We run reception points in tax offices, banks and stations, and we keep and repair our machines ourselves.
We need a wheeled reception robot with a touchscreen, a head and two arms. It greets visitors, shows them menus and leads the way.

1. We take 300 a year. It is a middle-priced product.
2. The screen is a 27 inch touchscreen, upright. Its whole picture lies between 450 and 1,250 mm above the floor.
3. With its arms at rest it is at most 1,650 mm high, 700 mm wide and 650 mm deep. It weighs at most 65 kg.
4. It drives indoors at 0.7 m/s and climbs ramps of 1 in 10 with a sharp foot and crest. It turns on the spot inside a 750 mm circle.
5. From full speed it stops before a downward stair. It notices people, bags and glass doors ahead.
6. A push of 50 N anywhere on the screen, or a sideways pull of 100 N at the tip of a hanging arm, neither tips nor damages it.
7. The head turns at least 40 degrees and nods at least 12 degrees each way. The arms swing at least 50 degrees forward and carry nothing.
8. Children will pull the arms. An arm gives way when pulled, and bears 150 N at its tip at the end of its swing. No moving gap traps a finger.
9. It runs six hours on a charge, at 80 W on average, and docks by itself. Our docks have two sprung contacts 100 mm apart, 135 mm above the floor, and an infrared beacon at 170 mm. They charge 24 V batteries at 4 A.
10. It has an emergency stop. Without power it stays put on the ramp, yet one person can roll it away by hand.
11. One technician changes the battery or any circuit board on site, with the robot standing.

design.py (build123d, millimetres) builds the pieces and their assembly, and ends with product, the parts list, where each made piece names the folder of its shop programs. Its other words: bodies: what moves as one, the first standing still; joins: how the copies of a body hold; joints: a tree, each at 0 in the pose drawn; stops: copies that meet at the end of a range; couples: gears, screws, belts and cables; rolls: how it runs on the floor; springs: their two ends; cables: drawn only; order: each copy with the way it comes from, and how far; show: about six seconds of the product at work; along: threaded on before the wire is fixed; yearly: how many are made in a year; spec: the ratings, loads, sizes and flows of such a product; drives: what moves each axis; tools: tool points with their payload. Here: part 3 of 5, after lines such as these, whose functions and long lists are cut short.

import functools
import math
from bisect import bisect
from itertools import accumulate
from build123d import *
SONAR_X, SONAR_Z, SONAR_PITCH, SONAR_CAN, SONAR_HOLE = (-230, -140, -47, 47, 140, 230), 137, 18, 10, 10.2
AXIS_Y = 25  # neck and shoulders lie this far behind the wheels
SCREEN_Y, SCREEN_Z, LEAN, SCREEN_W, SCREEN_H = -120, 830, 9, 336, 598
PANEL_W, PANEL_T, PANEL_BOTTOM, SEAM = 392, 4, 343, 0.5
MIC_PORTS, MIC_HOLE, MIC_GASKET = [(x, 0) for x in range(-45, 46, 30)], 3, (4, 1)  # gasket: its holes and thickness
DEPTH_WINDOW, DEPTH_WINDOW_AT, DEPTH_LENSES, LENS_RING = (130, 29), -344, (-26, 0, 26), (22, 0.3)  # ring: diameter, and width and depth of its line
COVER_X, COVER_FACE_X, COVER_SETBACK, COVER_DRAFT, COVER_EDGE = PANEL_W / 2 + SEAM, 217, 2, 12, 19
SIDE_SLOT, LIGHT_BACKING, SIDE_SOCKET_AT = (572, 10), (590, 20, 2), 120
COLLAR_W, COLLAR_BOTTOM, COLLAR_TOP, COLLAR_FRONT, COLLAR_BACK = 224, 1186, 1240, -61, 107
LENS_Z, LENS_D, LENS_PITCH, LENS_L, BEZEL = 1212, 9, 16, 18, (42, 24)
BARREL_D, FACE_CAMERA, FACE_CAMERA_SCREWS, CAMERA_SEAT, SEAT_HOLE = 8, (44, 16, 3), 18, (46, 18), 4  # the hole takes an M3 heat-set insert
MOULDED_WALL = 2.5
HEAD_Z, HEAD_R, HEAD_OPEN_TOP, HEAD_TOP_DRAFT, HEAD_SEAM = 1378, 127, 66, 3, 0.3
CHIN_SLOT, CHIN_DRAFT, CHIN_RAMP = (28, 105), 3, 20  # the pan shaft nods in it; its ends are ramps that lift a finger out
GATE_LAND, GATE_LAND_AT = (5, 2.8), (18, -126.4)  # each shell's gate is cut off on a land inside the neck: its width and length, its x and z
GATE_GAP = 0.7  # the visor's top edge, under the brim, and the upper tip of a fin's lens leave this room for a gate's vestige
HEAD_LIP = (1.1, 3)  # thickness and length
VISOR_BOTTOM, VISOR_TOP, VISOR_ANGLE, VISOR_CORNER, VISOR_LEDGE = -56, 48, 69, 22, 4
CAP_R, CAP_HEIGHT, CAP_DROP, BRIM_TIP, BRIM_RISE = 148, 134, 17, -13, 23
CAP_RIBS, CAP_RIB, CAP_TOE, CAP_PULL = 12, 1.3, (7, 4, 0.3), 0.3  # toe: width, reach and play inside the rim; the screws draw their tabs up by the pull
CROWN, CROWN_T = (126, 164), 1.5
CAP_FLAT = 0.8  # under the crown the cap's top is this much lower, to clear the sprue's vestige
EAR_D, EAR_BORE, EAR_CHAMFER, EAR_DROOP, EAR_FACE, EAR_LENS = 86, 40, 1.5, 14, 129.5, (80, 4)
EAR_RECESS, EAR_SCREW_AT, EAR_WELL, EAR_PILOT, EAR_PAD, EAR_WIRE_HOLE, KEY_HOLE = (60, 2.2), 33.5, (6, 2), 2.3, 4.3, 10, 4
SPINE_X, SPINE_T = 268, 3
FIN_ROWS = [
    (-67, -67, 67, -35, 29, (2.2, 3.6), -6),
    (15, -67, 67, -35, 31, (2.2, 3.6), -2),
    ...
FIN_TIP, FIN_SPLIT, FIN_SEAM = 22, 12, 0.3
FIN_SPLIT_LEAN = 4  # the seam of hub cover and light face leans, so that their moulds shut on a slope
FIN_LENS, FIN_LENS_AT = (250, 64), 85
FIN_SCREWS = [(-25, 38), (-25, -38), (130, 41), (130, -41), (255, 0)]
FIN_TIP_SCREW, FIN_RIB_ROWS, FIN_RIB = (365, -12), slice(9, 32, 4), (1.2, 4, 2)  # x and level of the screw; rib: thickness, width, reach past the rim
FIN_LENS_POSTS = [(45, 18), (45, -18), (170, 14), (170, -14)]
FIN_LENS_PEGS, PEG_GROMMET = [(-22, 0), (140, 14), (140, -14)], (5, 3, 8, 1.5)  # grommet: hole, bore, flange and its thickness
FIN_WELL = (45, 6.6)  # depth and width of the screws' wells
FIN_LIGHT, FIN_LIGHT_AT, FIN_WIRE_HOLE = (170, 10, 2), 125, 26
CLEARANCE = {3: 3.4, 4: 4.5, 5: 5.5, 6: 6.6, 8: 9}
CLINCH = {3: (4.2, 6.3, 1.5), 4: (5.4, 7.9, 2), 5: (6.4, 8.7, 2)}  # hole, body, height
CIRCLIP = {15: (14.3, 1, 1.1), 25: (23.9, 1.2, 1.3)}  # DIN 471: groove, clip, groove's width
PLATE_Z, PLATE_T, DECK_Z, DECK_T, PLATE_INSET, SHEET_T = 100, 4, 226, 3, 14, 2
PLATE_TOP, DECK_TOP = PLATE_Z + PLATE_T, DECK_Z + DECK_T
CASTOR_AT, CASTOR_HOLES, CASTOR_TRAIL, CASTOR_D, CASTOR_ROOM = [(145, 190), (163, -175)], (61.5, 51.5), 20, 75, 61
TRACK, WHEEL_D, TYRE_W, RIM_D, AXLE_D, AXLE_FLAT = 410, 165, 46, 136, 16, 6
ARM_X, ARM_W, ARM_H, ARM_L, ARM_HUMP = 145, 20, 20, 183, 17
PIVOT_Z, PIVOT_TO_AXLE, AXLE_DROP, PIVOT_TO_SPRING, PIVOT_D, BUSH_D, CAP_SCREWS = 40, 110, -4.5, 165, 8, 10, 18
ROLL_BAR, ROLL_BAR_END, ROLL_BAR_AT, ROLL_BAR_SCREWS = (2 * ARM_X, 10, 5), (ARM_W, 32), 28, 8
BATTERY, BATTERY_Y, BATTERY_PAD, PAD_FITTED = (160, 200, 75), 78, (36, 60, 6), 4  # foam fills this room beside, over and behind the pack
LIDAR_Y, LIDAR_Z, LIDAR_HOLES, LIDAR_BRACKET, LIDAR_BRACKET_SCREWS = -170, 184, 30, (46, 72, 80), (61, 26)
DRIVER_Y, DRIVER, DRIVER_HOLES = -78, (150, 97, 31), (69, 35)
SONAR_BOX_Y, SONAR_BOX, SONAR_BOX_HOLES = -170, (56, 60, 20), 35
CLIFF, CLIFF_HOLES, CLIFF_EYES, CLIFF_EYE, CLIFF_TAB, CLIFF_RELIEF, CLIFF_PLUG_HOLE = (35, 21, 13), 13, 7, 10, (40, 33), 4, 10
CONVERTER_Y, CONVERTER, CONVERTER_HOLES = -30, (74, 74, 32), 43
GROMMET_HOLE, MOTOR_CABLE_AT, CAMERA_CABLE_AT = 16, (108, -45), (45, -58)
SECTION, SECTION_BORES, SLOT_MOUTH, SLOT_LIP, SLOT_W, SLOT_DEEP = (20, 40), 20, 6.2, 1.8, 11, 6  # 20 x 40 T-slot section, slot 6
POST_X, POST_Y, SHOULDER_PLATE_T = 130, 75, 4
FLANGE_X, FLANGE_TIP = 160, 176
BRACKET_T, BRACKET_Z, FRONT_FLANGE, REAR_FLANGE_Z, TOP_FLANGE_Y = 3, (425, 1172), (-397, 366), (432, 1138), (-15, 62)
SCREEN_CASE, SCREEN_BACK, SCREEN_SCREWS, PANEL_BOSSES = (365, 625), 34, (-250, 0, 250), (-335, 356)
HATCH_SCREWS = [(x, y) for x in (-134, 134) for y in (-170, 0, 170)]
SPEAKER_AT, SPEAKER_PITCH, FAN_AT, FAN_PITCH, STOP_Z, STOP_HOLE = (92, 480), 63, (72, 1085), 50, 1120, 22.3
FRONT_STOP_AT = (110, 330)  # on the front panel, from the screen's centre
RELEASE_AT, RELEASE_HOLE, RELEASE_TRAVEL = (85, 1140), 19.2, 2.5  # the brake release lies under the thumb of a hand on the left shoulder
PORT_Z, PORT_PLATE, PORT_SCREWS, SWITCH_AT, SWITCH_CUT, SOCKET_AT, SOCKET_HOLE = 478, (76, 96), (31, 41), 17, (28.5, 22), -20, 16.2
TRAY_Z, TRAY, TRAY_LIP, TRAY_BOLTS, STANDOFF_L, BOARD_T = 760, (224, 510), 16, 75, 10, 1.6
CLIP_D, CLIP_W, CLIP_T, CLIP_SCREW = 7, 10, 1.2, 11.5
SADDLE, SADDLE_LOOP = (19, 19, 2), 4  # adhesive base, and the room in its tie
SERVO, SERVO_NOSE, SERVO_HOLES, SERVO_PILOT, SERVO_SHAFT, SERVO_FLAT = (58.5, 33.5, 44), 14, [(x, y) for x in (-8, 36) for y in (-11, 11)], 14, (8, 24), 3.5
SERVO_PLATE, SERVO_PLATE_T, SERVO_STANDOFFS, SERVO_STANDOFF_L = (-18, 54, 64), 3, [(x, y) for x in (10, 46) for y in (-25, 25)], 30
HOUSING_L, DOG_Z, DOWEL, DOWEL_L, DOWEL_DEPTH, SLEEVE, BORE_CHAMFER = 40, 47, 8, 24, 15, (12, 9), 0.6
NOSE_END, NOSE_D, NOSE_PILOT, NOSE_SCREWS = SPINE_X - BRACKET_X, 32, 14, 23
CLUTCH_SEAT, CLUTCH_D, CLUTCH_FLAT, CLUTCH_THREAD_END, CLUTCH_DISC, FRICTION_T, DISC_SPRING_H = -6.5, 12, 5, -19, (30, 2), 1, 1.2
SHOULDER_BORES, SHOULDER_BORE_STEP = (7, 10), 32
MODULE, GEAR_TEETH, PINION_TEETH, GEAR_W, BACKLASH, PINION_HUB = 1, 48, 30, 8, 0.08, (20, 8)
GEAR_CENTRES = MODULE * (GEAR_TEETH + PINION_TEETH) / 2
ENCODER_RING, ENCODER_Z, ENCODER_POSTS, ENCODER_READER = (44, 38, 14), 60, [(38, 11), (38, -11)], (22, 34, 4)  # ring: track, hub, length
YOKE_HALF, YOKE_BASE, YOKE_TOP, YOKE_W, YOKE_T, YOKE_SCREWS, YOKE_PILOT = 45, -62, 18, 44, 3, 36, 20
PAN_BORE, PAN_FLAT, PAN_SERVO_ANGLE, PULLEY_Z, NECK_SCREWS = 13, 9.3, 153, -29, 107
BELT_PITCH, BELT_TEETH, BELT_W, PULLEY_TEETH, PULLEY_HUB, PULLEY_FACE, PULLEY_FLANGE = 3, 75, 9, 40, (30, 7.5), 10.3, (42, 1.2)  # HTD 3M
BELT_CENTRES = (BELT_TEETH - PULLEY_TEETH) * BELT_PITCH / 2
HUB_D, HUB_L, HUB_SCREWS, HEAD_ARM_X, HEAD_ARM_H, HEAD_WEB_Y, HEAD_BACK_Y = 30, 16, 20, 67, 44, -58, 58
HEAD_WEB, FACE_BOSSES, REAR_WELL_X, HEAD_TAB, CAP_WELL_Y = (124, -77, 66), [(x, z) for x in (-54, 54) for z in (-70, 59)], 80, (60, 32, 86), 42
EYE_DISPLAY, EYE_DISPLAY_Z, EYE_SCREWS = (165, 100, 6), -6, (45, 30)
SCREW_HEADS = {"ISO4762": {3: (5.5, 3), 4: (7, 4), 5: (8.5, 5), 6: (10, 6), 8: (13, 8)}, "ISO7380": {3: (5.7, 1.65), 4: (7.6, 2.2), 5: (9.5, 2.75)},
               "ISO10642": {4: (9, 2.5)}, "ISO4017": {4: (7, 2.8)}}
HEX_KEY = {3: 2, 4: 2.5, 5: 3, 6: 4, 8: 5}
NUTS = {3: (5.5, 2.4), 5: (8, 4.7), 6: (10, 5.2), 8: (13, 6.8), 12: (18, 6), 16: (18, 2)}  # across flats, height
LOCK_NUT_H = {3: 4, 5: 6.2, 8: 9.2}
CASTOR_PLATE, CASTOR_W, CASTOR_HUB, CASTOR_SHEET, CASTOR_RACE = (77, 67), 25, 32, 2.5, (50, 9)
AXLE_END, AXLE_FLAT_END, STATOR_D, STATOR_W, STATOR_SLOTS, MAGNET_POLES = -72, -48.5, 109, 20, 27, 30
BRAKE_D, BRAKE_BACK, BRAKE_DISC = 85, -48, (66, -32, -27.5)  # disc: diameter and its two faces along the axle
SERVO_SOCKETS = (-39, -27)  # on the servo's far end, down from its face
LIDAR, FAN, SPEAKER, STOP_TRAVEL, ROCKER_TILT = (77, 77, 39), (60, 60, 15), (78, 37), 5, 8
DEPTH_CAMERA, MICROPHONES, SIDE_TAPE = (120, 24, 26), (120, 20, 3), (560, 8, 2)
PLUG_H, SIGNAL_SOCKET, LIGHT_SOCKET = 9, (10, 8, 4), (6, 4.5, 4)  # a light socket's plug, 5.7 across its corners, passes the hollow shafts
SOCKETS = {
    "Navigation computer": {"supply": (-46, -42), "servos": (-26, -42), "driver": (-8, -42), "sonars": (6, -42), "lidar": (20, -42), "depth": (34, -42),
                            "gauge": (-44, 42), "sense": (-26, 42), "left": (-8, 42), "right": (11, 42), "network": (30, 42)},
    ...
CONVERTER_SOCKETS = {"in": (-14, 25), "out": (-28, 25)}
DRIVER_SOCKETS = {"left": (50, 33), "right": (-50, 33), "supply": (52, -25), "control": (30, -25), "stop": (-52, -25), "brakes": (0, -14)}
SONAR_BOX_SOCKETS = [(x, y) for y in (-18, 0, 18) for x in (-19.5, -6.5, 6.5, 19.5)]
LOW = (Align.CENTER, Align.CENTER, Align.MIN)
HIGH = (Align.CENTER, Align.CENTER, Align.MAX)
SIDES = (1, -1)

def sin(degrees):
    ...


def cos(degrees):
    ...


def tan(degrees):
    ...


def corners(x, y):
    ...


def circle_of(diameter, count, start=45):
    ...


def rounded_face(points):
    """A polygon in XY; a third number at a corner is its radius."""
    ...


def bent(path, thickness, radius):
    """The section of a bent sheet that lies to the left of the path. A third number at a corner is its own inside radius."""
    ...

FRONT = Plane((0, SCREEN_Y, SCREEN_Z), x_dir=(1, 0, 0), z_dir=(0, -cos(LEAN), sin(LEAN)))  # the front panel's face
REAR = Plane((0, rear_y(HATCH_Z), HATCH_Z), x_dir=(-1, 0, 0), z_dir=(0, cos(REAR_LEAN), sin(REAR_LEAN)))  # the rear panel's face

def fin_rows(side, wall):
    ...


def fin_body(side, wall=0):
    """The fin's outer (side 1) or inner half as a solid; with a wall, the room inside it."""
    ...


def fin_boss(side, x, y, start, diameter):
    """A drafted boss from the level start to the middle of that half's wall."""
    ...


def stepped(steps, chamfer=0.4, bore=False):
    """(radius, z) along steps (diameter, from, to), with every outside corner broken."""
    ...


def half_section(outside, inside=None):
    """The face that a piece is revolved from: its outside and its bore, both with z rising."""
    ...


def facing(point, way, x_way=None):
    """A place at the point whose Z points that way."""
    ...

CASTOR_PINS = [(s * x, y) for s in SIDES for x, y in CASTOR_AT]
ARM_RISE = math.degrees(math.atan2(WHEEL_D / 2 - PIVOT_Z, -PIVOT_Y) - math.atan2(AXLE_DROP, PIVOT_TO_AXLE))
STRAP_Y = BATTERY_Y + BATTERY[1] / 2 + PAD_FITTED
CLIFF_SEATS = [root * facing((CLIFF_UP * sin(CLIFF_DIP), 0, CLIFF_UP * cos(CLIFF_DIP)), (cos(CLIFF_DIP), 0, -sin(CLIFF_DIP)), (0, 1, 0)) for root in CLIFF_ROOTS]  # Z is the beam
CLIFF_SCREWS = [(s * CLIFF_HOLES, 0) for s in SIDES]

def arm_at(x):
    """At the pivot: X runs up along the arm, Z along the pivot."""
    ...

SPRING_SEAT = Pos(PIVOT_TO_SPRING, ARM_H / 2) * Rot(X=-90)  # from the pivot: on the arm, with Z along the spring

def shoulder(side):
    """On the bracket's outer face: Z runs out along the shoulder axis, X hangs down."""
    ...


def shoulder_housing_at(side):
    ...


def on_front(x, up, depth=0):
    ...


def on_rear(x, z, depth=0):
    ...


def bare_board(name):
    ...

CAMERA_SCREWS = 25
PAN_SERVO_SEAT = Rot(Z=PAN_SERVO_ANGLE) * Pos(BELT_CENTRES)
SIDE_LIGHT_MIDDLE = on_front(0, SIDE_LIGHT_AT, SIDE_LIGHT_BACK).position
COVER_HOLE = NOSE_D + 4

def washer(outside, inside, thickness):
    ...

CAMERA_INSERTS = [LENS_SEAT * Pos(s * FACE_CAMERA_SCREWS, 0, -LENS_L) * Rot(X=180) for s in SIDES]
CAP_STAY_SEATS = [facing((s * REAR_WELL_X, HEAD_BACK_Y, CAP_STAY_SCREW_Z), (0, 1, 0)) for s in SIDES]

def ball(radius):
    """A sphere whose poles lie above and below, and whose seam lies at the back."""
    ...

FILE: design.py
def visor_wedge(grow=0):
    """What lies behind the visor's outline; every face of it leans out toward the front."""
    depths = (26, HEAD_R + 8)
    with BuildPart() as wedge:
        extrude(rounded_face([(s * (d * tan(VISOR_ANGLE) + grow / cos(VISOR_ANGLE)), -d) for s in SIDES for d in depths[::s]]), amount=HEAD_R, both=True)
        side = rounded_face([(-d, z + s * (grow + (d - 100) * tan(2))) for s, z in ((1, VISOR_TOP), (-1, VISOR_BOTTOM)) for d in (0, 2 * HEAD_R)[::s]])
        extrude(Plane.YZ * side, amount=4 * HEAD_R, both=True, mode=Mode.INTERSECT)
        fillet([e for e in wedge.edges() if e.bounding_box().size.Y > 1], VISOR_CORNER + grow)
    return wedge.part


def ear_seat(side):
    return facing((0, 0, 0), (side * cos(EAR_DROOP), 0, -sin(EAR_DROOP)), (0, 1, 0)) * Pos(Z=EAR_FACE)


EAR_SCREWS = {way: Pos(way * EAR_SCREW_AT, 0, EAR_LENS[1] - EAR_WELL[1]) for way in (-1, 1)}  # from an ear's seat: into the front and the rear half
EAR_PILOT_DEPTH = 17


def head_top(way):
    """The rim under the cap, of the front (way -1) or rear half; its normal points down into the shell."""
    return Plane((0, 0, HEAD_OPEN_TOP), z_dir=(0, way * sin(HEAD_TOP_DRAFT), -cos(HEAD_TOP_DRAFT)))


def chin_slot(way):
    """It narrows from the seam toward its end."""
    (half, end), bottom = (size / 2 for size in CHIN_SLOT), -HEAD_R - 10
    level = -math.sqrt((HEAD_R - MOULDED_WALL) ** 2 - end**2)
    side = [(half - y * tan(CHIN_DRAFT), way * y, radius) for y, radius in ((-5, 0), (end + 5, 10))]
    plan = rounded_face(side + [(-x, *rest) for x, *rest in side[::-1]])
    ramp = half_section([(end + (level - z) / tan(CHIN_RAMP), z) for z in (bottom, level + 2)])
    return Solid.extrude(plan, (0, 0, bottom - 1)) & Solid.revolve(ramp, 360, Axis.Z)


def head_openings(way):
    """The open top under the cap, the chin's slot with the gate's land beside it, and for each ear a wire hole and a pad for its screw, in the front (way -1) or rear half."""
    inside = HEAD_R - MOULDED_WALL
    split(bisect_by=head_top(way))
    add(chin_slot(way), mode=Mode.SUBTRACT)
    with Locations((GATE_LAND_AT[0], way * (HEAD_SEAM + GATE_LAND[1]) / 2, GATE_LAND_AT[1])):
        Box(*GATE_LAND, MOULDED_WALL * 0.6, align=LOW)
    with Locations(*map(ear_seat, SIDES)):
        Hole(EAR_WIRE_HOLE / 2, 12)
    for seat in map(ear_seat, SIDES):
        add((Solid.make_cone(6, 6.5, 30, Plane((seat * Pos(way * (EAR_SCREW_AT - 7), 0, -8.5)).position, z_dir=(0, way, 0))) & ball(inside + 1)).cut(ball(HEAD_R - EAR_PAD)))


def ear_pilots(way):
    return [ear_seat(s) * EAR_SCREWS[way] for s in SIDES]


def with_ear_pilots(moulding, way):
    with BuildPart() as shell:
        add(moulding)
        with Locations(*ear_pilots(way)):
            Hole(EAR_PILOT / 2, EAR_PILOT_DEPTH)
    return shell.part


def head_lip(play=0):
    """The rear half's lip; with play, the rebate that it enters."""
    inside = HEAD_R - MOULDED_WALL + 0.1
    return Plane.XZ.offset(-HEAD_SEAM / 2) * washer(2 * (inside + HEAD_LIP[0] + play), 2 * (inside - 4 * play), HEAD_LIP[1])


def round_roots(shell, axes, radius):
    """Where bosses of about that radius, on these planes' normals, meet the ball's inside."""
    def root(edge, plane):
        middle = plane.to_local_coords(edge @ 0.5)
        return abs((edge @ 0.5).length - HEAD_R + MOULDED_WALL) < 0.01 and abs(math.hypot(middle.X, middle.Y) - radius) < 1

    fillet([edge for edge in shell.edges() if any(root(edge, plane) for plane in axes)], MOULDED_WALL / 3)


def face_moulding():
    inside, bosses = HEAD_R - MOULDED_WALL, [Plane((x, HEAD_WEB_Y - SHEET_T, z), z_dir=(0, -1, 0)) for x, z in FACE_BOSSES]
    with BuildPart() as shell:
        add(ball(HEAD_R).cut(ball(inside)))
        split(bisect_by=Plane.XZ.offset(HEAD_SEAM / 2))
        add(ball(inside + 0.5).cut(ball(inside - 1.6)) & visor_wedge(2))  # the ledge that the visor is glued on
        fillet([e for e in shell.edges() if abs((e @ 0.5).length - inside) < 0.01 and (e @ 0.5).Y < -HEAD_SEAM], 0.5)
        add(head_lip(0.15), mode=Mode.SUBTRACT)
        head_openings(-1)
        add(visor_wedge().cut(ball(inside)), mode=Mode.SUBTRACT)
        add(visor_wedge(-VISOR_LEDGE), mode=Mode.SUBTRACT)
        for along in bosses:
            add(Solid.make_cone(3.6, 4.2, 60, along) & ball(inside + 1))
            add(Solid.make_cone(2, 1.3, 60, along) & ball(inside - 0.3), mode=Mode.SUBTRACT)  # takes an M3 heat-set insert
        round_roots(shell, bosses, 4)
    return shell.part


def make_face_shell():
    return with_ear_pilots(face_moulding(), -1)


def well(plane, depth, diameter):
    """The hole of a screw well whose floor bears on the plane; it opens along the plane's normal."""
    return Solid.make_cone(diameter / 2, diameter / 2 + depth * tan(1), depth, plane.offset(MOULDED_WALL)).fuse(Solid.make_cylinder(CLEARANCE[3] / 2, depth, plane.offset(-1)))


def well_wall(plane, depth, diameter):
    return Solid.make_cone(diameter / 2 + 1.8, diameter / 2 + 1.8 + depth * tan(1), depth, plane)


REAR_WELLS = [Plane((s * REAR_WELL_X, HEAD_BACK_Y, 0), z_dir=(0, 1, 0)) for s in SIDES]
CAP_WELLS = [Plane((0, s * CAP_WELL_Y, HEAD_TAB[2] + CAP_PULL)) for s in SIDES]
WELL_D = 8


def rear_moulding():
    with BuildPart() as shell:
        add(ball(HEAD_R).cut(ball(HEAD_R - MOULDED_WALL)).rotate(Axis.Z, 180))
        split(bisect_by=Plane.XZ.offset(-HEAD_SEAM / 2), keep=Keep.BOTTOM)
        add(head_lip().cut(*[ear_seat(s) * Box(12, 2 * EAR_WIRE_HOLE, 24, mode=Mode.PRIVATE) for s in SIDES]))
        for plane in REAR_WELLS:
            add(well_wall(plane, 60, WELL_D) & ball(HEAD_R - 1))
            add(well(plane, 60, WELL_D), mode=Mode.SUBTRACT)
        head_openings(1)
        round_roots(shell, REAR_WELLS, WELL_D / 2 + 2.5)
    return shell.part


def make_rear_head_shell():
    return with_ear_pilots(rear_moulding(), 1)


def make_visor():
    with BuildPart() as visor:
        add(ball(HEAD_R).cut(ball(HEAD_R - MOULDED_WALL + 0.1)))
        add(visor_wedge(-0.25), mode=Mode.INTERSECT)
        add(visor_wedge().moved(Pos(Z=-GATE_GAP)), mode=Mode.INTERSECT)
    return visor.part


def cap_body(grow=0):
    with BuildPart() as body:
        with BuildSketch(Plane.YZ):
            with BuildLine():
                points = [((CAP_R + grow) * cos(angle), (CAP_HEIGHT + grow) * sin(angle) - CAP_DROP) for angle in range(0, 91, 15)]
                Spline(points, tangents=[(0, 1), (-1, 0)])
                Polyline(points[-1], (0, -CAP_DROP), points[0])
            make_face()
        revolve(axis=Axis.Z)
    return body.part


def under_brim(reach=200):
    """From the side: the brim rises toward the front, and is level behind the ears."""
    return Plane.YZ * rounded_face([(-reach, BRIM_TIP + reach * tan(BRIM_RISE)), (0, BRIM_TIP, 40), (reach, BRIM_TIP), (reach, -reach), (-reach, -reach)])


def cap_rib(angle):
    """It stands on the head shells' rim; its toe leads into their opening, and centres the cap."""
    width, reach, play = CAP_TOE

    def rim(radius):
        return radius, HEAD_OPEN_TOP + radius * abs(sin(angle)) * tan(HEAD_TOP_DRAFT)

    inside = HEAD_R - MOULDED_WALL
    toe, level = rim(math.sqrt(inside**2 - rim(math.sqrt(inside**2 - HEAD_OPEN_TOP**2))[1] ** 2) - play)
    outline = rounded_face([(toe - width, level - reach), (toe - reach / 3, level - reach), (toe, level), rim(HEAD_R), (HEAD_R, level + 25), (toe - width - 1, level + 25)])
    taper = rounded_face([(s * (CAP_RIB / 2 + up * tan(0.7)), level + up) for s in SIDES for up in (-2 * reach, 30)[::s]])
    return Rot(Z=angle) * (Solid.extrude(Plane.XZ.offset(2) * outline, (0, 4, 0)) & Solid.extrude(Plane.YZ * taper, (CAP_R, 0, 0)))


CAP_TOP = CAP_HEIGHT - CAP_DROP - CAP_FLAT


def make_cap():
    """Two screws draw its ribs down on the head shells, which bear a pat or a pull on the brim."""
    in_wall = cap_body(-1)
    with BuildPart() as cap:
        add(cap_body())
        split(bisect_by=Plane.XY.offset(CAP_TOP), keep=Keep.BOTTOM)
        add(cap_body(-MOULDED_WALL).split(Plane.XY.offset(CAP_TOP - MOULDED_WALL), Keep.BOTTOM), mode=Mode.SUBTRACT)
        extrude(under_brim(), amount=2 * CAP_R, both=True, mode=Mode.SUBTRACT)
        add([cap_rib(360 * (k + 0.5) / CAP_RIBS) & in_wall for k in range(CAP_RIBS)])
        for plane in CAP_WELLS:
            add(well_wall(plane, 40, WELL_D) & in_wall)
            add(well(plane, 40, WELL_D), mode=Mode.SUBTRACT)
    return cap.part


def make_crown():
    """It hides the cap's screws and keeps them captive; a key reaches them through its two holes."""
    with BuildPart() as crown:
        add(cap_body(0.1 + CROWN_T))
        add(cap_body(0.1), mode=Mode.SUBTRACT)
        with BuildSketch():
            RectangleRounded(*CROWN, CROWN[0] / 2 - 8)
        extrude(amount=CAP_R, mode=Mode.INTERSECT)
        with Locations(*CAP_WELLS):
            Hole(KEY_HOLE / 2)
    return crown.part


def ear_back(radius):
    return math.sqrt((HEAD_R + 0.1) ** 2 - radius**2) - EAR_FACE


def make_ear():
    """The light lies on the floor of its recess, facing the lens."""
    outer, inner = EAR_D / 2, EAR_BORE / 2
    with BuildPart() as ear:
        with BuildSketch(Plane.XZ):
            with BuildLine():
                Polyline((outer, ear_back(outer)), (outer, -EAR_CHAMFER), (outer - EAR_CHAMFER, 0), (inner, 0), (inner, ear_back(inner)))
                RadiusArc((inner, ear_back(inner)), (outer, ear_back(outer)), HEAD_R + 0.1)
            make_face()
        revolve(axis=Axis.Z)
        Hole(EAR_RECESS[0] / 2, EAR_RECESS[1])
        with GridLocations(2 * EAR_SCREW_AT, 0, 2, 1):
            Hole(CLEARANCE[3] / 2)
    return ear.part


EAR_LENS_PROFILE = [(EAR_LENS[0] / 2, 0), (EAR_LENS[0] / 2, EAR_LENS[1], 3), (EAR_LENS[0] / 2 - 4, EAR_LENS[1])]


def make_ear_lens():
    """Two sunk screws hold lens and ear to the head; with them out, the ear comes off and the shells part"""
    with BuildPart() as lens:
        revolve(half_section(EAR_LENS_PROFILE), Axis.Z)
        with Locations(*[(s * EAR_SCREW_AT, 0, EAR_LENS[1]) for s in SIDES]):
            CounterBoreHole(CLEARANCE[3] / 2, EAR_WELL[0] / 2, EAR_WELL[1])
    return lens.part


# ================================================================ fins: X hangs down from the shoulder axis, Z points out from the spine
def fin_lens_prism(grow=0):
    with BuildPart() as prism:
        with BuildSketch():
            with Locations((FIN_LENS_AT, 0)):
                Ellipse(FIN_LENS[0] / 2 + grow, FIN_LENS[1] / 2 + grow)
        extrude(amount=50)
    return prism.part


@functools.cache
def fin_half(side):
    return fin_body(side).cut(fin_body(side, MOULDED_WALL))


FIN_SCREW_SEATS = [*((x, y, 0, SPINE_T) for x, y in FIN_SCREWS), (FIN_TIP_SCREW[0], 0, FIN_TIP_SCREW[1], FIN_TIP_SCREW[1])]  # x, y, and where the inner and the outer half bear


def fin_rib(x, rim, way):
    """It stands on the shell's wall at the front (way -1) or back edge, and reaches inside the other half's rim to keep the two in line."""
    thickness, width, reach = FIN_RIB

    def hit(body, y, z, direction):
        return max((point for point, _ in body.find_intersection_points(Axis((x, y, z), direction))), key=Vector(direction).dot)

    room = [hit(fin_body(-1, MOULDED_WALL), 0, z, (0, way, 0)) - Vector(0, way * 0.3, 0) for z in (rim - reach, rim)]
    inner = room[1].Y - way * width
    top = hit(fin_body(1), inner, rim, (0, 0, 1))
    wall = [hit(fin_body(1), 0, z, (0, way, 0)) - Vector(0, way * MOULDED_WALL / 2, 0) for z in (rim, (rim + top.Z) / 2)]
    outline = rounded_face([*((p.Y, p.Z) for p in room + wall), (inner, top.Z - MOULDED_WALL * 0.8), (inner + way * 0.4, rim - reach)])
    taper = rounded_face([(x + s * (thickness / 2 + (z - rim) * tan(0.7)), z) for s in SIDES for z in (rim - 5, rim + 40)[::s]])
    return Solid.extrude(Plane.YZ.offset(x - 2) * outline, (4, 0, 0)) & Solid.extrude(Plane.XZ.offset(100) * taper, (0, 200, 0))


def make_fin_shell():
    with BuildPart() as shell:
        add(fin_half(1))
        add(fin_lens_prism(), mode=Mode.SUBTRACT)
        add([fin_boss(1, x, y, start, 5.6) for x, y, _, start in FIN_SCREW_SEATS])
        add([fin_rib(row[0], row[-1], way) for row in fin_rows(1, 0)[FIN_RIB_ROWS] for way in SIDES])
        for x, y, _, start in FIN_SCREW_SEATS:
            depth = fin_boss(1, x, y, start, 2.3).bounding_box().size.Z - 2
            with Locations((x, y, start)):
                Cone(2.4 / 2, 2.4 / 2 - depth * tan(0.6), depth, align=LOW, mode=Mode.SUBTRACT)
    return shell.part


FIN_LENS_END = FIN_LENS_AT - FIN_LENS[0] / 2 + GATE_GAP

def make_fin_lens():
    """Its posts stand on the spine and its pegs stick in rubber grommets; a suction cup pulls it off the hub's screws."""
    tip, peg = -3, PEG_GROMMET[1] + 0.3
    with BuildPart() as lens:
        add(fin_half(1))
        add(fin_lens_prism(-0.2), mode=Mode.INTERSECT)
        split(bisect_by=Plane.YZ.offset(FIN_LENS_END))
        add([fin_boss(1, x, y, SPINE_T, 3.2) for x, y in FIN_LENS_POSTS])
        add([fin_boss(1, x, y, tip, peg) for x, y in FIN_LENS_PEGS])
        with Locations(*[(x, y, tip) for x, y in FIN_LENS_PEGS]):
            Cone(peg / 4, peg / 2, 2, align=HIGH)
    return lens.part


def fin_wells(way):
    return [Plane((x, y, z), z_dir=(0, 0, -1)) for x, y, z, _ in FIN_SCREW_SEATS if way * (x - FIN_SPLIT) > 0]


def fin_split(way):
    """Where the hub cover (way -1) and the light face end; the light face laps the cover, and goes on after it."""
    return Plane((FIN_SPLIT + way * FIN_SEAM / 2, 0, FIN_ROWS[0][3] / 2), x_dir=(0, 1, 0), z_dir=(way * cos(FIN_SPLIT_LEAN), 0, -way * sin(FIN_SPLIT_LEAN)))


def fin_inner(way):
    with BuildPart() as shell:
        add(fin_half(-1))
        split(bisect_by=fin_split(way))
        Hole(COVER_HOLE / 2, 50)
        for plane in fin_wells(way):
            add(fin_boss(-1, *plane.origin, 10.2))
            add(well(plane, *FIN_WELL), mode=Mode.SUBTRACT)
    return shell.part


def make_hub_cover():
    return fin_inner(-1)


def make_light_face():
    return fin_inner(1)


def make_spine():
    half = [(-36, 47, 10), (140, 50, 10), (268, 9, 8)]
    with BuildPart() as spine:
        with BuildSketch():
            add(rounded_face(half + [(x, -y, r) for x, y, r in half[::-1]]))
            with Locations((90, 33), (90, -33)):
                SlotOverall(56, 14, mode=Mode.SUBTRACT)
        extrude(amount=SPINE_T)
        for size, places in ((NOSE_PILOT, [(0, 0)]), (CLEARANCE[4], circle_of(NOSE_SCREWS, 4)), (CLEARANCE[3], FIN_SCREWS), (PEG_GROMMET[0], FIN_LENS_PEGS),
                             (SHOULDER_BORES[1], [(FIN_WIRE_HOLE, 0)])):
            with Locations(*places):
                Hole(size / 2)
    return spine.part


# ================================================================ bought: standard parts
def make_screw(standard, size, length):
    diameter, height = SCREW_HEADS[standard][size]
    head = {"ISO4762": [(size / 2, 0), (diameter / 2, 0), (diameter / 2, 0.9 * height), (0.45 * diameter, height)],
            "ISO7380": [(size / 2, 0), (diameter / 2, 0), (diameter / 2, 0.15 * height), (0.4 * diameter, 0.7 * height), (0.26 * diameter, height)],
            "ISO10642": [(size / 2, -height), (diameter / 2, 0)], "ISO4017": [(size / 2, 0)]}[standard]
    with BuildPart() as screw:
        revolve(half_section([(0.4 * size, -length), (size / 2, 0.1 * size - length), *head]), Axis.Z)
        with BuildSketch(Plane.XY.offset(head[-1][1])):
            RegularPolygon((diameter if standard == "ISO4017" else HEX_KEY[size]) / 2, 6, major_radius=False)
        if standard == "ISO4017":
            extrude(amount=height)
        else:
            extrude(amount=-0.55 * height, mode=Mode.SUBTRACT)
    return screw.part


def make_tapping_screw(length=13):
    with BuildPart() as screw:
        revolve(half_section([(0.3, -length), (1.45, 2.3 - length), (1.45, 0), (2.75, 0), (2.75, 1.4), (1.8, 2.4)]), Axis.Z)
        with Locations((0, 0, 2.4), Pos(Z=2.4) * Rot(Z=90)):
            Box(3, 0.7, 2.6, mode=Mode.SUBTRACT)
    return screw.part


def make_set_screw(length):
    with BuildPart() as screw:
        revolve(half_section([(1.55, -length), (2, 0.5 - length), (2, 0)]), Axis.Z)
        with BuildSketch():
            RegularPolygon(1, 6, major_radius=False)
        extrude(amount=-2.3, mode=Mode.SUBTRACT)
    return screw.part


def make_nut(size, level=0):
    across_flats, height = NUTS[size]
    with BuildPart() as nut:
        with BuildSketch(Plane.XY.offset(level)):
            RegularPolygon(across_flats / 2, 6, major_radius=False)
            Circle(size / 2, mode=Mode.SUBTRACT)
        extrude(amount=height)
    return nut.part


def make_lock_nut(size):
    across_flats, height = NUTS[size]
    with BuildPart() as nut:
        add(make_nut(size))
        revolve(half_section([(0.47 * across_flats, height), (0.4 * across_flats, LOCK_NUT_H[size])], [(size / 2, height), (size / 2, LOCK_NUT_H[size])]), Axis.Z)
    return nut.part


def make_hex_standoff(length):
    with BuildPart() as standoff:
        with BuildSketch():
            RegularPolygon(7 / 2, 6, major_radius=False, rotation=30)
        extrude(amount=length)
        with Locations((0, 0, 0), (0, 0, length)):
            Hole(4 / 2, 10)
    return standoff.part


def make_ring(bore, *steps):
    """Any plain turned part, from its steps (diameter, from, to)."""
    outside = [(d / 2, z) for d, *ends in steps for z in ends]
    with BuildPart() as ring:
        revolve(half_section(outside, [(bore / 2, steps[0][1]), (bore / 2, steps[-1][2])]), Axis.Z)
    return ring.part


def make_grommet():
    return make_ring(GROMMET_HOLE - 5, (GROMMET_HOLE + 1, -1.5, 0), (GROMMET_HOLE, 0, PLATE_T), (GROMMET_HOLE + 4, PLATE_T, PLATE_T + 2))


def make_peg_grommet():
    hole, bore, flange, lip = PEG_GROMMET
    return make_ring(bore, (flange, -lip, 0), (hole, 0, SPINE_T), (flange, SPINE_T, SPINE_T + lip))


def make_cable_clip():
    """Drawn closed; the lead runs along Y."""
    outside = CLIP_D / 2 + CLIP_T
    with BuildPart() as clip:
        with BuildSketch(Plane.XZ):
            Rectangle(CLIP_SCREW + CLIP_W / 2, 2 * CLIP_T, align=Align.MIN)
            with Locations((0, outside)):
                Circle(outside)
                Circle(CLIP_D / 2, mode=Mode.SUBTRACT)
        extrude(amount=CLIP_W / 2, both=True)
        fillet(clip.edges().filter_by(Axis.Z).group_by(Axis.X)[-1], 0.4 * CLIP_W)
        with Locations((CLIP_SCREW, 0)):
            Hole(4.4 / 2)
    return clip.part


def make_cable_saddle():
    """With its tie drawn closed; the lead runs along Y."""
    with BuildPart() as saddle:
        add(cased(SADDLE, 2))
        with BuildSketch(Plane.XZ):
            with Locations((0, SADDLE[2] + SADDLE_LOOP / 2)):
                Circle(SADDLE_LOOP / 2 + 1)
                Circle(SADDLE_LOOP / 2, mode=Mode.SUBTRACT)
        extrude(amount=1.25, both=True)
    return saddle.part


def make_cable_bush():
    return make_ring(SHOULDER_BORES[1] - 2.5, (SHOULDER_BORES[1], -8, 0), (NOSE_PILOT + 1, 0, 1.5))


def make_clinch_nut(size):
    shank, body, height = CLINCH[size]
    return make_ring(size, (shank, -0.9, 0), (body, 0, height))


def make_inner_ring(bearing):
    return make_ring(bearing[0], (bearing[3], 0, bearing[2]))


def make_outer_ring(bearing, flange=None):
    bore, outside, width, inner = bearing
    return make_ring(inner + 0.2, (outside, 0, width - flange[1]), (flange[0], width - flange[1], width)) if flange else make_ring(inner + 0.2, (outside, 0, width))


def make_dowel(diameter=DOWEL, length=DOWEL_L):
    with BuildPart() as dowel:
        revolve(half_section(stepped([(diameter, 0, length)], 0.6)), Axis.Z)
    return dowel.part


def make_circlip(shaft):
    groove, thickness, _ = CIRCLIP[shaft]
    width = 0.9 + 0.085 * shaft
    with BuildPart() as clip:
        with BuildSketch():
            with Locations((0, 0.2 * width)):
                Circle(groove / 2 + 0.8 * width)
            with Locations(*[(s * 3.6, -groove / 2 - 0.45 * width) for s in SIDES]):
                Circle(0.8 * width)
                Circle(0.8, mode=Mode.SUBTRACT)
            Circle(groove / 2, mode=Mode.SUBTRACT)
            Rectangle(3.3, shaft, align=(Align.CENTER, Align.MAX), mode=Mode.SUBTRACT)
        extrude(amount=thickness)
    return clip.part


def make_disc_spring():
    """DIN 2093 B 25, pressed from 1.6 to its fitted height."""
    with BuildPart() as disc:
        revolve(half_section([(12.5, 0), (12.5, 0.9)], [(6.1, DISC_SPRING_H - 0.9), (6.1, DISC_SPRING_H)]), Axis.Z)
    return disc.part


def make_shoulder_screw():
    with BuildPart() as screw:
        add(make_ring(0, (6, -11, -2.6), (4.6, -2.6, 0), (PIVOT_D, 0, 30), (13, 30, 35.5)))
        with BuildSketch(Plane.XY.offset(35.5)):
            RegularPolygon(2, 6, major_radius=False)
        extrude(amount=-3.3, mode=Mode.SUBTRACT)
    return screw.part


def make_slot_nut(size):
    half = [(3, 1), (3, 0), (5.3, 0), (5.3, -1.5), (3.2, -3.7)]
    with BuildPart() as nut:
        extrude(Plane.YZ * rounded_face(half + [(-y, z) for y, z in half[::-1]]), amount=5, both=True)
        Hole(size / 2)
    return nut.part


def make_ring_terminal():
    with BuildPart() as terminal:
        with BuildSketch():
            Circle(6)
            Rectangle(3.4, 12, align=(Align.CENTER, Align.MIN))
        extrude(amount=0.8)
        with Locations((0, 13, 0)):
            Box(4, 5, 4, align=LOW)
        Hole(6.4 / 2)
    return terminal.part


# ================================================================ bought: wheels and drives
CASTOR_AXLE = Location((-CASTOR_TRAIL, 0, CASTOR_D / 2 - PLATE_Z), (90, 0, 0))
CASTOR_CROWN = -CASTOR_SHEET - CASTOR_RACE[1]


def make_castor_plate():
    with BuildPart() as plate:
        with BuildSketch():
            RectangleRounded(*CASTOR_PLATE, 6)
            with GridLocations(*CASTOR_HOLES, 2, 2):
                Circle(8.2 / 2, mode=Mode.SUBTRACT)
        extrude(amount=-CASTOR_SHEET)
        under = CASTOR_CROWN - CASTOR_SHEET - 0.2  # upper race, and the king pin riveted under the fork
        revolve(half_section([(4.8, under - 2.4), (7.4, under), (5, under), (5, -6.5), (23, -6.5), (18, -CASTOR_SHEET)]), Axis.Z)
    return plate.part


def make_castor_fork():
    race, axle = CASTOR_RACE[0] / 2, CASTOR_AXLE.position
    with BuildPart() as fork:
        leg = CASTOR_HUB / 2
        extrude(Plane.YZ * bent([(-leg, -PLATE_Z), (-leg, CASTOR_CROWN - CASTOR_SHEET), (leg, CASTOR_CROWN - CASTOR_SHEET), (leg, -PLATE_Z)], CASTOR_SHEET, 3.5), amount=CASTOR_D, both=True)
        side = [(race, CASTOR_CROWN), (-race, CASTOR_CROWN), (axle.X - 12, axle.Z - 10, 8), (axle.X + 5, axle.Z - 10, 8), (race, CASTOR_CROWN - 9)]
        extrude(Plane.XZ * rounded_face(side), amount=CASTOR_D, both=True, mode=Mode.INTERSECT)
        with Locations((0, 0, CASTOR_CROWN)):
            Cone(race, race - 2, 4.5, align=LOW)
            Hole(5.1, 10)
        with Locations(CASTOR_AXLE):
            Cylinder(4, CASTOR_HUB + 18)
            with Locations(*[(0, 0, s * (leg + CASTOR_SHEET + 2.6)) for s in SIDES]):
                Cylinder(6.5, 5.2)
    return fork.part


def make_castor_wheel():
    half = [(CASTOR_D / 2, CASTOR_W / 2, 4), (28, CASTOR_W / 2), (25, 5), (9, 5), (9, CASTOR_HUB / 2 - 0.2), (4.1, CASTOR_HUB / 2 - 0.2)]
    with BuildPart() as wheel:
        revolve(CASTOR_AXLE * (Plane.XZ * rounded_face(half + [(p[0], -p[1], *p[2:]) for p in half[::-1]])), Axis(CASTOR_AXLE.position, (0, 1, 0)))
    return wheel.part


def make_hub_stator():
    """The axle's flat looks along X; the lead leaves by its bore."""
    with BuildPart() as stator:
        add(make_ring(0, (AXLE_D, AXLE_END, -24), (17, -24, -STATOR_W / 2), (STATOR_D, -STATOR_W / 2, STATOR_W / 2), (17, STATOR_W / 2, 18.5)))
        with PolarLocations(STATOR_D / 2, STATOR_SLOTS):
            Box(6, 2, STATOR_W, mode=Mode.SUBTRACT)
        with Locations((AXLE_FLAT, 0, AXLE_END)):
            Box(AXLE_D, AXLE_D, AXLE_FLAT_END - AXLE_END, align=(Align.MIN, Align.CENTER, Align.MIN), mode=Mode.SUBTRACT)
    return stator.part


def make_hub_rim():
    rim = RIM_D / 2
    with BuildPart() as cup:
        revolve(Plane.XZ * rounded_face([(0, 23), (40, 23), (46, 20), (rim, 20), (rim, -18), (59, -18), (59, 16), (22, 16), (22, 11), (17.5, 11), (17.5, 19), (0, 19)]), Axis.Z)
    return cup.part


def make_hub_lid():
    rim = RIM_D / 2
    with BuildPart() as lid:
        revolve(Plane.XZ * rounded_face([(9, -23), (24, -23), (27, -21), (rim, -21), (rim, -18), (22, -18), (22, -11), (17.5, -11), (17.5, -19), (9, -19)]), Axis.Z)
        with Locations(*[(x, y, -21) for x, y in circle_of(RIM_D - 9, 6)]):
            Cylinder(3.5, 2, align=HIGH)
    return lid.part


def make_hub_brake():
    """It is keyed to the axle. Its springs clamp the disc unless its coil is fed, by the driver or by the release button; its lever serves on the bench."""
    disc, back, front = BRAKE_DISC
    with BuildPart() as brake:
        inside = [(AXLE_D / 2, BRAKE_BACK), (AXLE_D / 2, back - 0.2), (disc / 2 + 2, back - 0.2), (disc / 2 + 2, front + 0.2), (15, front + 0.2), (15, front + 3)]
        revolve(half_section([(BRAKE_D / 2, BRAKE_BACK), (BRAKE_D / 2, front + 3)], inside), Axis.Z)
        with Locations((-BRAKE_D / 2 - 10, 0, back)):
            Box(24, 12, 3)
    return brake.part


def make_brake_disc():
    return make_ring(18, BRAKE_DISC, (28, BRAKE_DISC[2], -TYRE_W / 2))


def make_hub_magnets():
    with BuildPart() as magnets:
        add(make_ring(STATOR_D + 1, (118, -STATOR_W / 2, STATOR_W / 2)))
        with PolarLocations(STATOR_D / 2, MAGNET_POLES):
            Box(6, 1, STATOR_W, mode=Mode.SUBTRACT)
    return magnets.part


def make_tyre():
    with BuildPart() as tyre:
        revolve(Plane.XZ * rounded_face([(RIM_D / 2, -TYRE_W / 2), (WHEEL_D / 2, -TYRE_W / 2, 10), (WHEEL_D / 2, TYRE_W / 2, 10), (RIM_D / 2, TYRE_W / 2)]), Axis.Z)
    return tyre.part


SERVO_END = SERVO[0] - SERVO_NOSE


def make_servo_case():
    with BuildPart() as case:
        with BuildSketch():
            with Locations((SERVO[0] / 2 - SERVO_NOSE, 0)):
                RectangleRounded(*SERVO[:2], 3)
        extrude(amount=-SERVO[2])
        Cylinder(SERVO_PILOT / 2, 2, align=LOW)
        Hole((SERVO_SHAFT[0] + 0.1) / 2, 6.1)
        with Locations(*SERVO_HOLES):
            Hole(3 / 2, 7)
        with Locations(*[(SERVO_END, 0, z) for z in SERVO_SOCKETS]):
            Box(2, 11, 6)
    return case.part


def make_servo_output():
    with BuildPart() as shaft:
        revolve(half_section(stepped([(SERVO_SHAFT[0] - 0.02, -6, SERVO_SHAFT[1])])), Axis.Z)
        with Locations((SERVO_FLAT, 0, 5)):
            Box(*SERVO, align=(Align.MIN, Align.CENTER, Align.MIN), mode=Mode.SUBTRACT)
    return shaft.part


BELT_R = PULLEY_TEETH * BELT_PITCH / (2 * math.pi)
BELT_LAND, BELT_BACK, BELT_TOOTH = 0.38, 0.8, [(0.35, 1.15), (0.65, 0.94), (0.88, 0.55), (1.1, 0)]
PULLEY_L = PULLEY_HUB[1] + PULLEY_FACE + 2 * PULLEY_FLANGE[1]


def make_pulley(bore, flanges):
    (hub, low), (flange, rim), tip = PULLEY_HUB, PULLEY_FLANGE, BELT_R - BELT_LAND
    face = PULLEY_FACE + rim * (2 - flanges)
    steps = [(hub, 0, low), (flange, low, low + rim), (2 * tip, low + rim, low + rim + face), (flange, PULLEY_L - rim, PULLEY_L)]
    with BuildPart() as pulley:
        add(make_ring(bore, *steps[:2 + flanges]))
        with BuildSketch(Plane.XY.offset(low + rim)):
            with PolarLocations(tip, PULLEY_TEETH):
                RectangleRounded(2.6, 2.1, 0.9)
        extrude(amount=face, mode=Mode.SUBTRACT)
        with Locations(facing((0, 0, low / 2), (1, 0, 0))):
            Cylinder(4 / 2, hub, align=LOW, mode=Mode.SUBTRACT)
    return pulley.part


def belt_point(along, out):
    """So far clockwise from the top of the pan pulley, and so far outside the pitch line."""
    half = BELT_TEETH * BELT_PITCH / 2
    turn, run = divmod(along % (2 * half), half)
    angle = max(run - BELT_CENTRES, 0) / BELT_R
    x, y = min(run, BELT_CENTRES) + (BELT_R + out) * math.sin(angle), (BELT_R + out) * math.cos(angle)
    return (BELT_CENTRES - x, -y) if turn else (x, y)


def make_belt():
    tooth = [(-u, h) for u, h in BELT_TOOTH[::-1]] + BELT_TOOTH
    with BuildPart() as belt:
        with BuildSketch():
            with Locations((BELT_CENTRES / 2, 0)):
                SlotCenterToCenter(BELT_CENTRES, 2 * (BELT_R + BELT_BACK))
            add(rounded_face([belt_point(k * BELT_PITCH + u, -BELT_LAND - h) for k in range(BELT_TEETH) for u, h in tooth]), mode=Mode.SUBTRACT)
        extrude(amount=BELT_W / 2, both=True)
    return belt.part


# ================================================================ bought: supply, sensors, screens and boards
def cased(size, corner=3, ears=None, holes=(), sockets=()):
    """A unit in a box that stands on z = 0; it may have a foot with screw holes, and sockets on its lid."""
    with BuildPart() as unit:
        with BuildSketch():
            RectangleRounded(*size[:2], corner)
        extrude(amount=size[2])
        if ears:
            with BuildSketch():
                RectangleRounded(ears, size[1], corner)
                with Locations(*holes):
                    Circle(CLEARANCE[4] / 2, mode=Mode.SUBTRACT)
            extrude(amount=2)
        if sockets:
            with Locations(*[(x, y, size[2]) for x, y in sockets]):
                Box(*SIGNAL_SOCKET, align=LOW)
    return unit.part


def on_back(x=0, y=0, z=0):
    return facing((x, y, z), (0, 0, -1), (1, 0, 0))


# The keyed sockets of the bought units: their size, and where each stands
UNIT_SOCKETS = {
    "Battery": ((16, 9, 6), [facing((x, BATTERY[1] / 2, BATTERY[2] / 2), (0, 1, 0), (1, 0, 0)) for x in (36, 64)]),
    "Lidar": (SIGNAL_SOCKET, [facing((10, LIDAR[1] / 2, 10), (0, 1, 0), (1, 0, 0))]),
    "Sonar": (LIGHT_SOCKET, [on_back(z=-14)]), "Dock receiver": (LIGHT_SOCKET, [on_back(z=-14)]), "Cliff sensor": (LIGHT_SOCKET, [on_back()]),
    "Screen case": ((16, 9, 6), [on_back(-38, -150), on_back(31, 100)]), "Eye display": (SIGNAL_SOCKET, [on_back(-22)]),
    "Depth camera": (SIGNAL_SOCKET, [facing((DEPTH_CAMERA[0] / 2, 0, 10), (1, 0, 0), (0, 0, 1))]),
    "Face camera": (LIGHT_SOCKET, [facing((FACE_CAMERA[0] / 2, 0, -LENS_L - FACE_CAMERA[2]), (1, 0, 0), (0, 1, 0))]),
    "Microphone array": (SIGNAL_SOCKET, [Pos(-50, 0, MICROPHONES[2])]),
    "Encoder reader": (LIGHT_SOCKET, [facing((ENCODER_RING[0] / 2 + 0.5 + ENCODER_READER[0], 0, ENCODER_READER[2] / 2), (1, 0, 0), (0, 1, 0))]),
    "Side tape": (LIGHT_SOCKET, [on_back(SIDE_SOCKET_AT)]), "Ear light": (LIGHT_SOCKET, [on_back()]),
    "Fin tape": (LIGHT_SOCKET, [Pos(x - FIN_LIGHT_AT, 0, FIN_LIGHT[2]) for x in (46, 62)]),
}


def with_sockets(name, body):
    size, places = UNIT_SOCKETS[name]
    with BuildPart() as unit:
        add(body)
        with Locations(*places):
            Box(*size, align=LOW)
    return unit.part


def make_battery():
    with BuildPart() as battery:
        Box(*BATTERY, align=LOW)
        fillet(battery.edges(), 4)
    return with_sockets("Battery", battery.part)


def make_cliff_sensor():
    """It reads 410 to a level floor; over 540, which is a drop of 75, or no reading at all calls the quick stop."""
    with BuildPart() as sensor:
        add(with_threads(cased(CLIFF, 4), 3, 6, CLIFF_SCREWS))
        with Locations(*[(s * CLIFF_EYES, 0, CLIFF[2]) for s in SIDES]):
            Hole(CLIFF_EYE / 2, 1)
    return with_sockets("Cliff sensor", sensor.part)


def make_encoder_ring():
    """It is slid against the dogs. It tells the fin's true angle, whatever the clutch has slipped."""
    (track, hub, length), low = ENCODER_RING, DOG_Z + DOWEL / 2
    return make_ring(NOSE_D + 0.04, (hub, low, ENCODER_Z - 1), (track, ENCODER_Z - 1, low + length))


def make_encoder_reader():
    with BuildPart() as reader:
        with Locations(((ENCODER_RING[0] + ENCODER_READER[0]) / 2 + 0.5, 0)):
            add(cased(ENCODER_READER, 2))
        with Locations(*ENCODER_POSTS):
            Hole(CLEARANCE[4] / 2)
    return with_sockets("Encoder reader", reader.part)


def make_hub_driver():
    return cased((DRIVER[0] - 24, *DRIVER[1:]), 2, DRIVER[0], corners(*DRIVER_HOLES), DRIVER_SOCKETS.values())


def make_sonar_box():
    return cased(SONAR_BOX, 2, 2 * SONAR_BOX_HOLES + 10, [(s * SONAR_BOX_HOLES, 0) for s in SIDES], SONAR_BOX_SOCKETS)


def make_converter():
    return cased(CONVERTER, 2, 2 * CONVERTER_HOLES + 10, [(s * CONVERTER_HOLES, 0) for s in SIDES], CONVERTER_SOCKETS.values())


def with_threads(body, size, depth, places):
    with BuildPart() as unit:
        add(body)
        with Locations(*places):
            Hole(size / 2, depth)
    return unit.part


def make_lidar():
    with BuildPart() as lidar:
        add(with_threads(cased((*LIDAR[:2], 20), 12), 3, 6, corners(LIDAR_HOLES, LIDAR_HOLES)))
        revolve(half_section([(36, 20), (34, LIDAR[2], 3), (28, LIDAR[2])]), Axis.Z)
    return with_sockets("Lidar", lidar.part)


def make_eye_pod(name, cans):
    """Sonar cans, or the dock's receiver, on a potted board behind the band."""
    with BuildPart() as pod:
        with GridLocations(0, SONAR_PITCH, 1, cans):
            Cylinder(SONAR_CAN / 2, 8, align=HIGH)
        with Locations((0, 0, -8)):
            Box(18, cans * SONAR_PITCH, 6, align=HIGH)
    return with_sockets(name, pod.part)


SCREEN_CASE_T = SCREEN_BACK - PANEL_T
SCREEN_BOLTS = [(s * FLANGE_X, up) for s in SIDES for up in SCREEN_SCREWS]


def make_screen_case():
    return with_sockets("Screen case", with_threads(cased((*SCREEN_CASE, SCREEN_CASE_T), 4), 4, 8, SCREEN_BOLTS))


def make_screen_glass():
    return cased((SCREEN_W, SCREEN_H, PANEL_T), 4.5)


def make_depth_camera():
    with BuildPart() as camera:
        add(with_threads(cased(DEPTH_CAMERA, 11), 3, 6, [(s * CAMERA_SCREWS, 0) for s in SIDES]))
        with Locations(*[(x, 0, DEPTH_CAMERA[2]) for x in DEPTH_LENSES]):
            Hole(5, 1.5)
    return with_sockets("Depth camera", camera.part)


def make_face_camera():
    with BuildPart() as camera:
        with Locations((0, 0, -LENS_L)):
            Box(*FACE_CAMERA, align=HIGH)
        with GridLocations(2 * FACE_CAMERA_SCREWS, 0, 2, 1):
            Hole(3.2 / 2)
        with GridLocations(LENS_PITCH, 0, 2, 1):
            Cylinder(BARREL_D / 2, LENS_L, align=HIGH)
            Hole(2.5, 0.8)
    return with_sockets("Face camera", camera.part)


def make_microphone_array():
    """Its ports lie in the face on z = 0."""
    with BuildPart() as array:
        add(cased(MICROPHONES))
        with Locations(*MIC_PORTS):
            Hole(1 / 2, BOARD_T)
    return with_sockets("Microphone array", array.part)


def make_eye_display():
    return with_sockets("Eye display", with_threads(cased(EYE_DISPLAY, 2), 3, 5, corners(*EYE_SCREWS)))


def make_computer(name, sink):
    with BuildPart() as computer:
        add(bare_board(name))
        with Locations(*[(x, y, BOARD_T) for x, y in SOCKETS[name].values()]):
            Box(12, 8, PLUG_H, align=LOW)
        with Locations((0, 0, BOARD_T)):
            Box(*sink, 4, align=LOW)
            with GridLocations(5, 0, int(sink[0] / 5), 1):
                Box(1.5, sink[1], 15, align=LOW)
    return computer.part


def make_speaker():
    """Its foam gasket lies on z = 0, and it sounds toward +z."""
    with BuildPart() as speaker:
        with BuildSketch():
            RectangleRounded(SPEAKER[0], SPEAKER[0], 8)
            with GridLocations(SPEAKER_PITCH, SPEAKER_PITCH, 2, 2):
                Circle(2, mode=Mode.SUBTRACT)
        extrude(amount=-3)
        revolve(half_section([(25, -SPEAKER[1]), (25, -23), (28, -23), (36, -3)]), Axis.Z)
        revolve(Plane.XZ * rounded_face([(0, -14), (10, -18), (34, -2), (34, 0), (0, 0)]), Axis.Z, mode=Mode.SUBTRACT)
    return speaker.part


def make_fan_frame():
    with BuildPart() as frame:
        add(cased(FAN, 4))
        Hole(57 / 2)
        with Locations(*corners(FAN_PITCH / 2, FAN_PITCH / 2)):
            Hole(4.3 / 2)
        Cylinder(29 / 2, 2.4, align=LOW)
        with PolarLocations(21.5, 3, -90):
            Box(16, 3.8, 2.4, align=LOW)
    return frame.part


def make_fan_rotor():
    with BuildPart() as rotor:
        with Locations((0, 0, 8.6)):
            Cylinder(29 / 2, 11.6)
            with PolarLocations(20, 7):
                Box(13, 13, 1, rotation=(50, 0, 0))
    return rotor.part


def make_stop_body():
    with BuildPart() as body:
        add(make_ring(0, (22, -13, 0), (29.5, 0, 11)))
        with Locations((0, 0, 11)):
            Hole(18.3 / 2, STOP_TRAVEL + 1)
    return body.part


def make_stop_head():
    with BuildPart() as head:
        revolve(half_section([(9, 10.2), (9, 20), (20, 20, 1.5), (20, 39, 9.5), (5, 39)]), Axis.Z)
    return head.part


def make_stop_nut():
    with BuildPart() as nut:
        add(make_ring(22, (29, -8, -2)))
        with PolarLocations(29 / 2, 12):
            Hole(1.45)
    return nut.part


def make_stop_contacts():
    with BuildPart() as contacts:
        with Locations((0, 0, -13)):
            Box(29.5, 29.5, 6, align=HIGH)
        with Locations((-5, 0, -19), (5, 0, -19)):
            Box(9.7, 38, 28, align=HIGH)
    return contacts.part


RELEASE_TABS = -30


def make_release_body():
    with BuildPart() as body:
        revolve(half_section([(8.5, RELEASE_TABS), (8.5, -16), (9.5, -16), (9.5, 0), (11, 0), (11, 1.2), (10.2, 2)]), Axis.Z)
        Hole(14.7 / 2, 3.1)
        with Locations(*[(x, 0, RELEASE_TABS) for x in (-4.75, 0, 4.75)]):
            Box(0.5, 2.8, 7, align=HIGH)
    return body.part


def make_release_button():
    with BuildPart() as button:
        revolve(half_section([(14.5 / 2, -0.5), (14.5 / 2, 2.3, 0.25)]), Axis.Z)
    return button.part


def make_release_nut():
    with BuildPart() as nut:
        with BuildSketch(Plane.XY.offset(-2)):
            RegularPolygon(22 / 2, 6, major_radius=False)
            Circle(19.08 / 2, mode=Mode.SUBTRACT)
        extrude(amount=-3)
    return nut.part


ROCKER_PIVOT = 1.1


def make_switch_housing():
    length, width = (size - 0.3 for size in SWITCH_CUT)
    with BuildPart() as housing:
        add(cased((31, 25, 2.2), 1))
        Box(length, width, 17, align=HIGH)
        barb = [(length / 2, -SHEET_T), (length / 2 + 0.7, -SHEET_T - 0.1), (length / 2, -11)]
        extrude(Plane.XZ * rounded_face(barb + [(-x, z) for x, z in barb[::-1]]), amount=4.8, both=True)
        with Locations((0, 0, -5.6)):
            Box(length - 2, width - 1.4, 10, align=LOW, mode=Mode.SUBTRACT)
        with Locations(*[(x + 5, y, -17) for x, y in corners(5, 5.5)]):
            Box(0.8, 6.3, 9, align=HIGH)
    return housing.part


def make_switch_rocker():
    with BuildPart() as rocker:
        side = rounded_face([(0, 1.4), (12.4, 3.1), (12.4, -2), (-12.4, -2), (-12.4, 3.1)])
        extrude(Pos(Z=ROCKER_PIVOT) * Rot(Y=-ROCKER_TILT) * (Plane.XZ * side), amount=SWITCH_CUT[1] / 2 - 0.9, both=True)
    return rocker.part


def make_charger_socket():
    """GX16, three pins; its flange lies behind the plate."""
    with BuildPart() as socket:
        add(make_ring(0, (16, -7.5, -2.5), (19, -2.5, 0), (16, 0, 11.5)))
        with Locations((0, 0, 11.5)):
            Hole(13.2 / 2, 10.5)
        with Locations(*[(x, y, -12) for x, y in circle_of(7.6, 3, 0)]):
            Cylinder(1, 21.5, align=LOW)
    return socket.part


# ================================================================ where each copy lies; left comes before right
OVER = Rot(X=180)
HEAD = Pos(0, AXIS_Y, HEAD_Z)
COLLAR = Pos(0, AXIS_Y, COLLAR_BOTTOM)
PAN = COLLAR * Rot(Z=-90)
PAN_DRIVE = COLLAR * PAN_SERVO_SEAT * Pos(Z=-SHOULDER_PLATE_T)  # where the pan servo's standoffs seat
TRAY_SEAT = facing((0, POST_Y - SECTION[1] / 2, TRAY_Z), (0, 1, 0), (-1, 0, 0))
PORT = on_rear(0, PORT_Z)
STOP = on_rear(0, STOP_Z)
STOPS = [STOP, on_front(*FRONT_STOP_AT) * Rot(Z=90)]  # the front one's contacts lie level, and clear the screen's case by 2.7
RELEASE = on_rear(*RELEASE_AT)
SHOULDERS = [shoulder(s) for s in SIDES]
HOUSINGS = [shoulder_housing_at(s) for s in SIDES]
FINS = [at * Pos(Z=NOSE_END) for at in SHOULDERS]
ARMS = [arm_at(s * ARM_X) for s in SIDES]
HUBS = [facing((s * TRACK / 2, 0, WHEEL_D / 2), (s, 0, 0), (0, sin(ARM_RISE), -cos(ARM_RISE))) for s in SIDES]
CASTORS = [Location((x, y, PLATE_Z), -90) for x, y in CASTOR_PINS]
SPRING_SEATS = [arm * SPRING_SEAT for arm in ARMS]
ROLL_BAR_SEAT = arm_at(0) * facing((ROLL_BAR_AT, -ARM_H / 2, 0), (0, -1, 0), (0, 0, 1))
CLIFFS = [Pos(Z=DECK_Z) * seat for seat in CLIFF_SEATS]
STRAP_SEAT = facing((0, STRAP_Y, PLATE_TOP), (0, 1, 0), (-1, 0, 0))
SERVO_DRIVES = [*(at * Pos(GEAR_CENTRES, 0, -BRACKET_T) for at in SHOULDERS), PAN_DRIVE]
SERVO_FACE = -SERVO_STANDOFF_L - SERVO_PLATE_T
SERVOS = [*(at * Pos(Z=SERVO_FACE) for at in SERVO_DRIVES), HEAD * facing((YOKE_HALF - YOKE_T, 0, 0), (1, 0, 0), (0, 0, -1))]  # left, right, pan, tilt
MESH = Rot(Z=180 / PINION_TEETH)
BELT_MESH = Rot(Z=180 / PULLEY_TEETH)
GEAR_Z = CLUTCH_SEAT - CLUTCH_DISC[1] - FRICTION_T - GEAR_W
CLUTCH_END = GEAR_Z - FRICTION_T - CLUTCH_DISC[1]
PINIONS = [at * Pos(GEAR_CENTRES, 0, GEAR_Z - 0.5) * MESH for at in SHOULDERS]
PULLEYS = [PAN * Pos(Z=PULLEY_Z), COLLAR * PAN_SERVO_SEAT * Pos(Z=PULLEY_Z) * BELT_MESH]
TILT_ENDS = [HEAD * facing((s * HEAD_ARM_X, 0, 0), (s, 0, 0), (0, 0, -1)) for s in SIDES]
EARS = [HEAD * ear_seat(s) for s in SIDES]
SPEAKERS = [on_rear(s * SPEAKER_AT[0], SPEAKER_AT[1], PANEL_T) for s in SIDES]
FANS = [on_rear(s * FAN_AT[0], FAN_AT[1], PANEL_T) * OVER for s in SIDES]
SIDE_LIGHTS = [facing((s * COVER_FACE_X, SIDE_LIGHT_MIDDLE.Y, SIDE_LIGHT_MIDDLE.Z), (s, 0, 0), FRONT.y_dir) for s in SIDES]
BOSSES = [on_front(s * FLANGE_X, up, SCREEN_BACK) for s in SIDES for up in PANEL_BOSSES]
EYES = HEAD * facing((0, HEAD_WEB_Y - SHEET_T, EYE_DISPLAY_Z), (0, -1, 0), (1, 0, 0))

FACE_SEATS = [HEAD * facing((x, HEAD_WEB_Y - SHEET_T, z), (0, 1, 0)) for x, z in FACE_BOSSES]
HEAD_WELLS = [HEAD * plane.location for plane in REAR_WELLS + CAP_WELLS]
CAP_STAY_FEET, CAMERA_SEATS = [HEAD * at for at in CAP_STAY_SEATS], [COLLAR * at for at in CAMERA_INSERTS]
PANEL_INSERTS = [*(REAR.location * Pos(x, y) for x, y in HATCH_SCREWS), *(PORT * Pos(x, y) for x, y in corners(*PORT_SCREWS))]
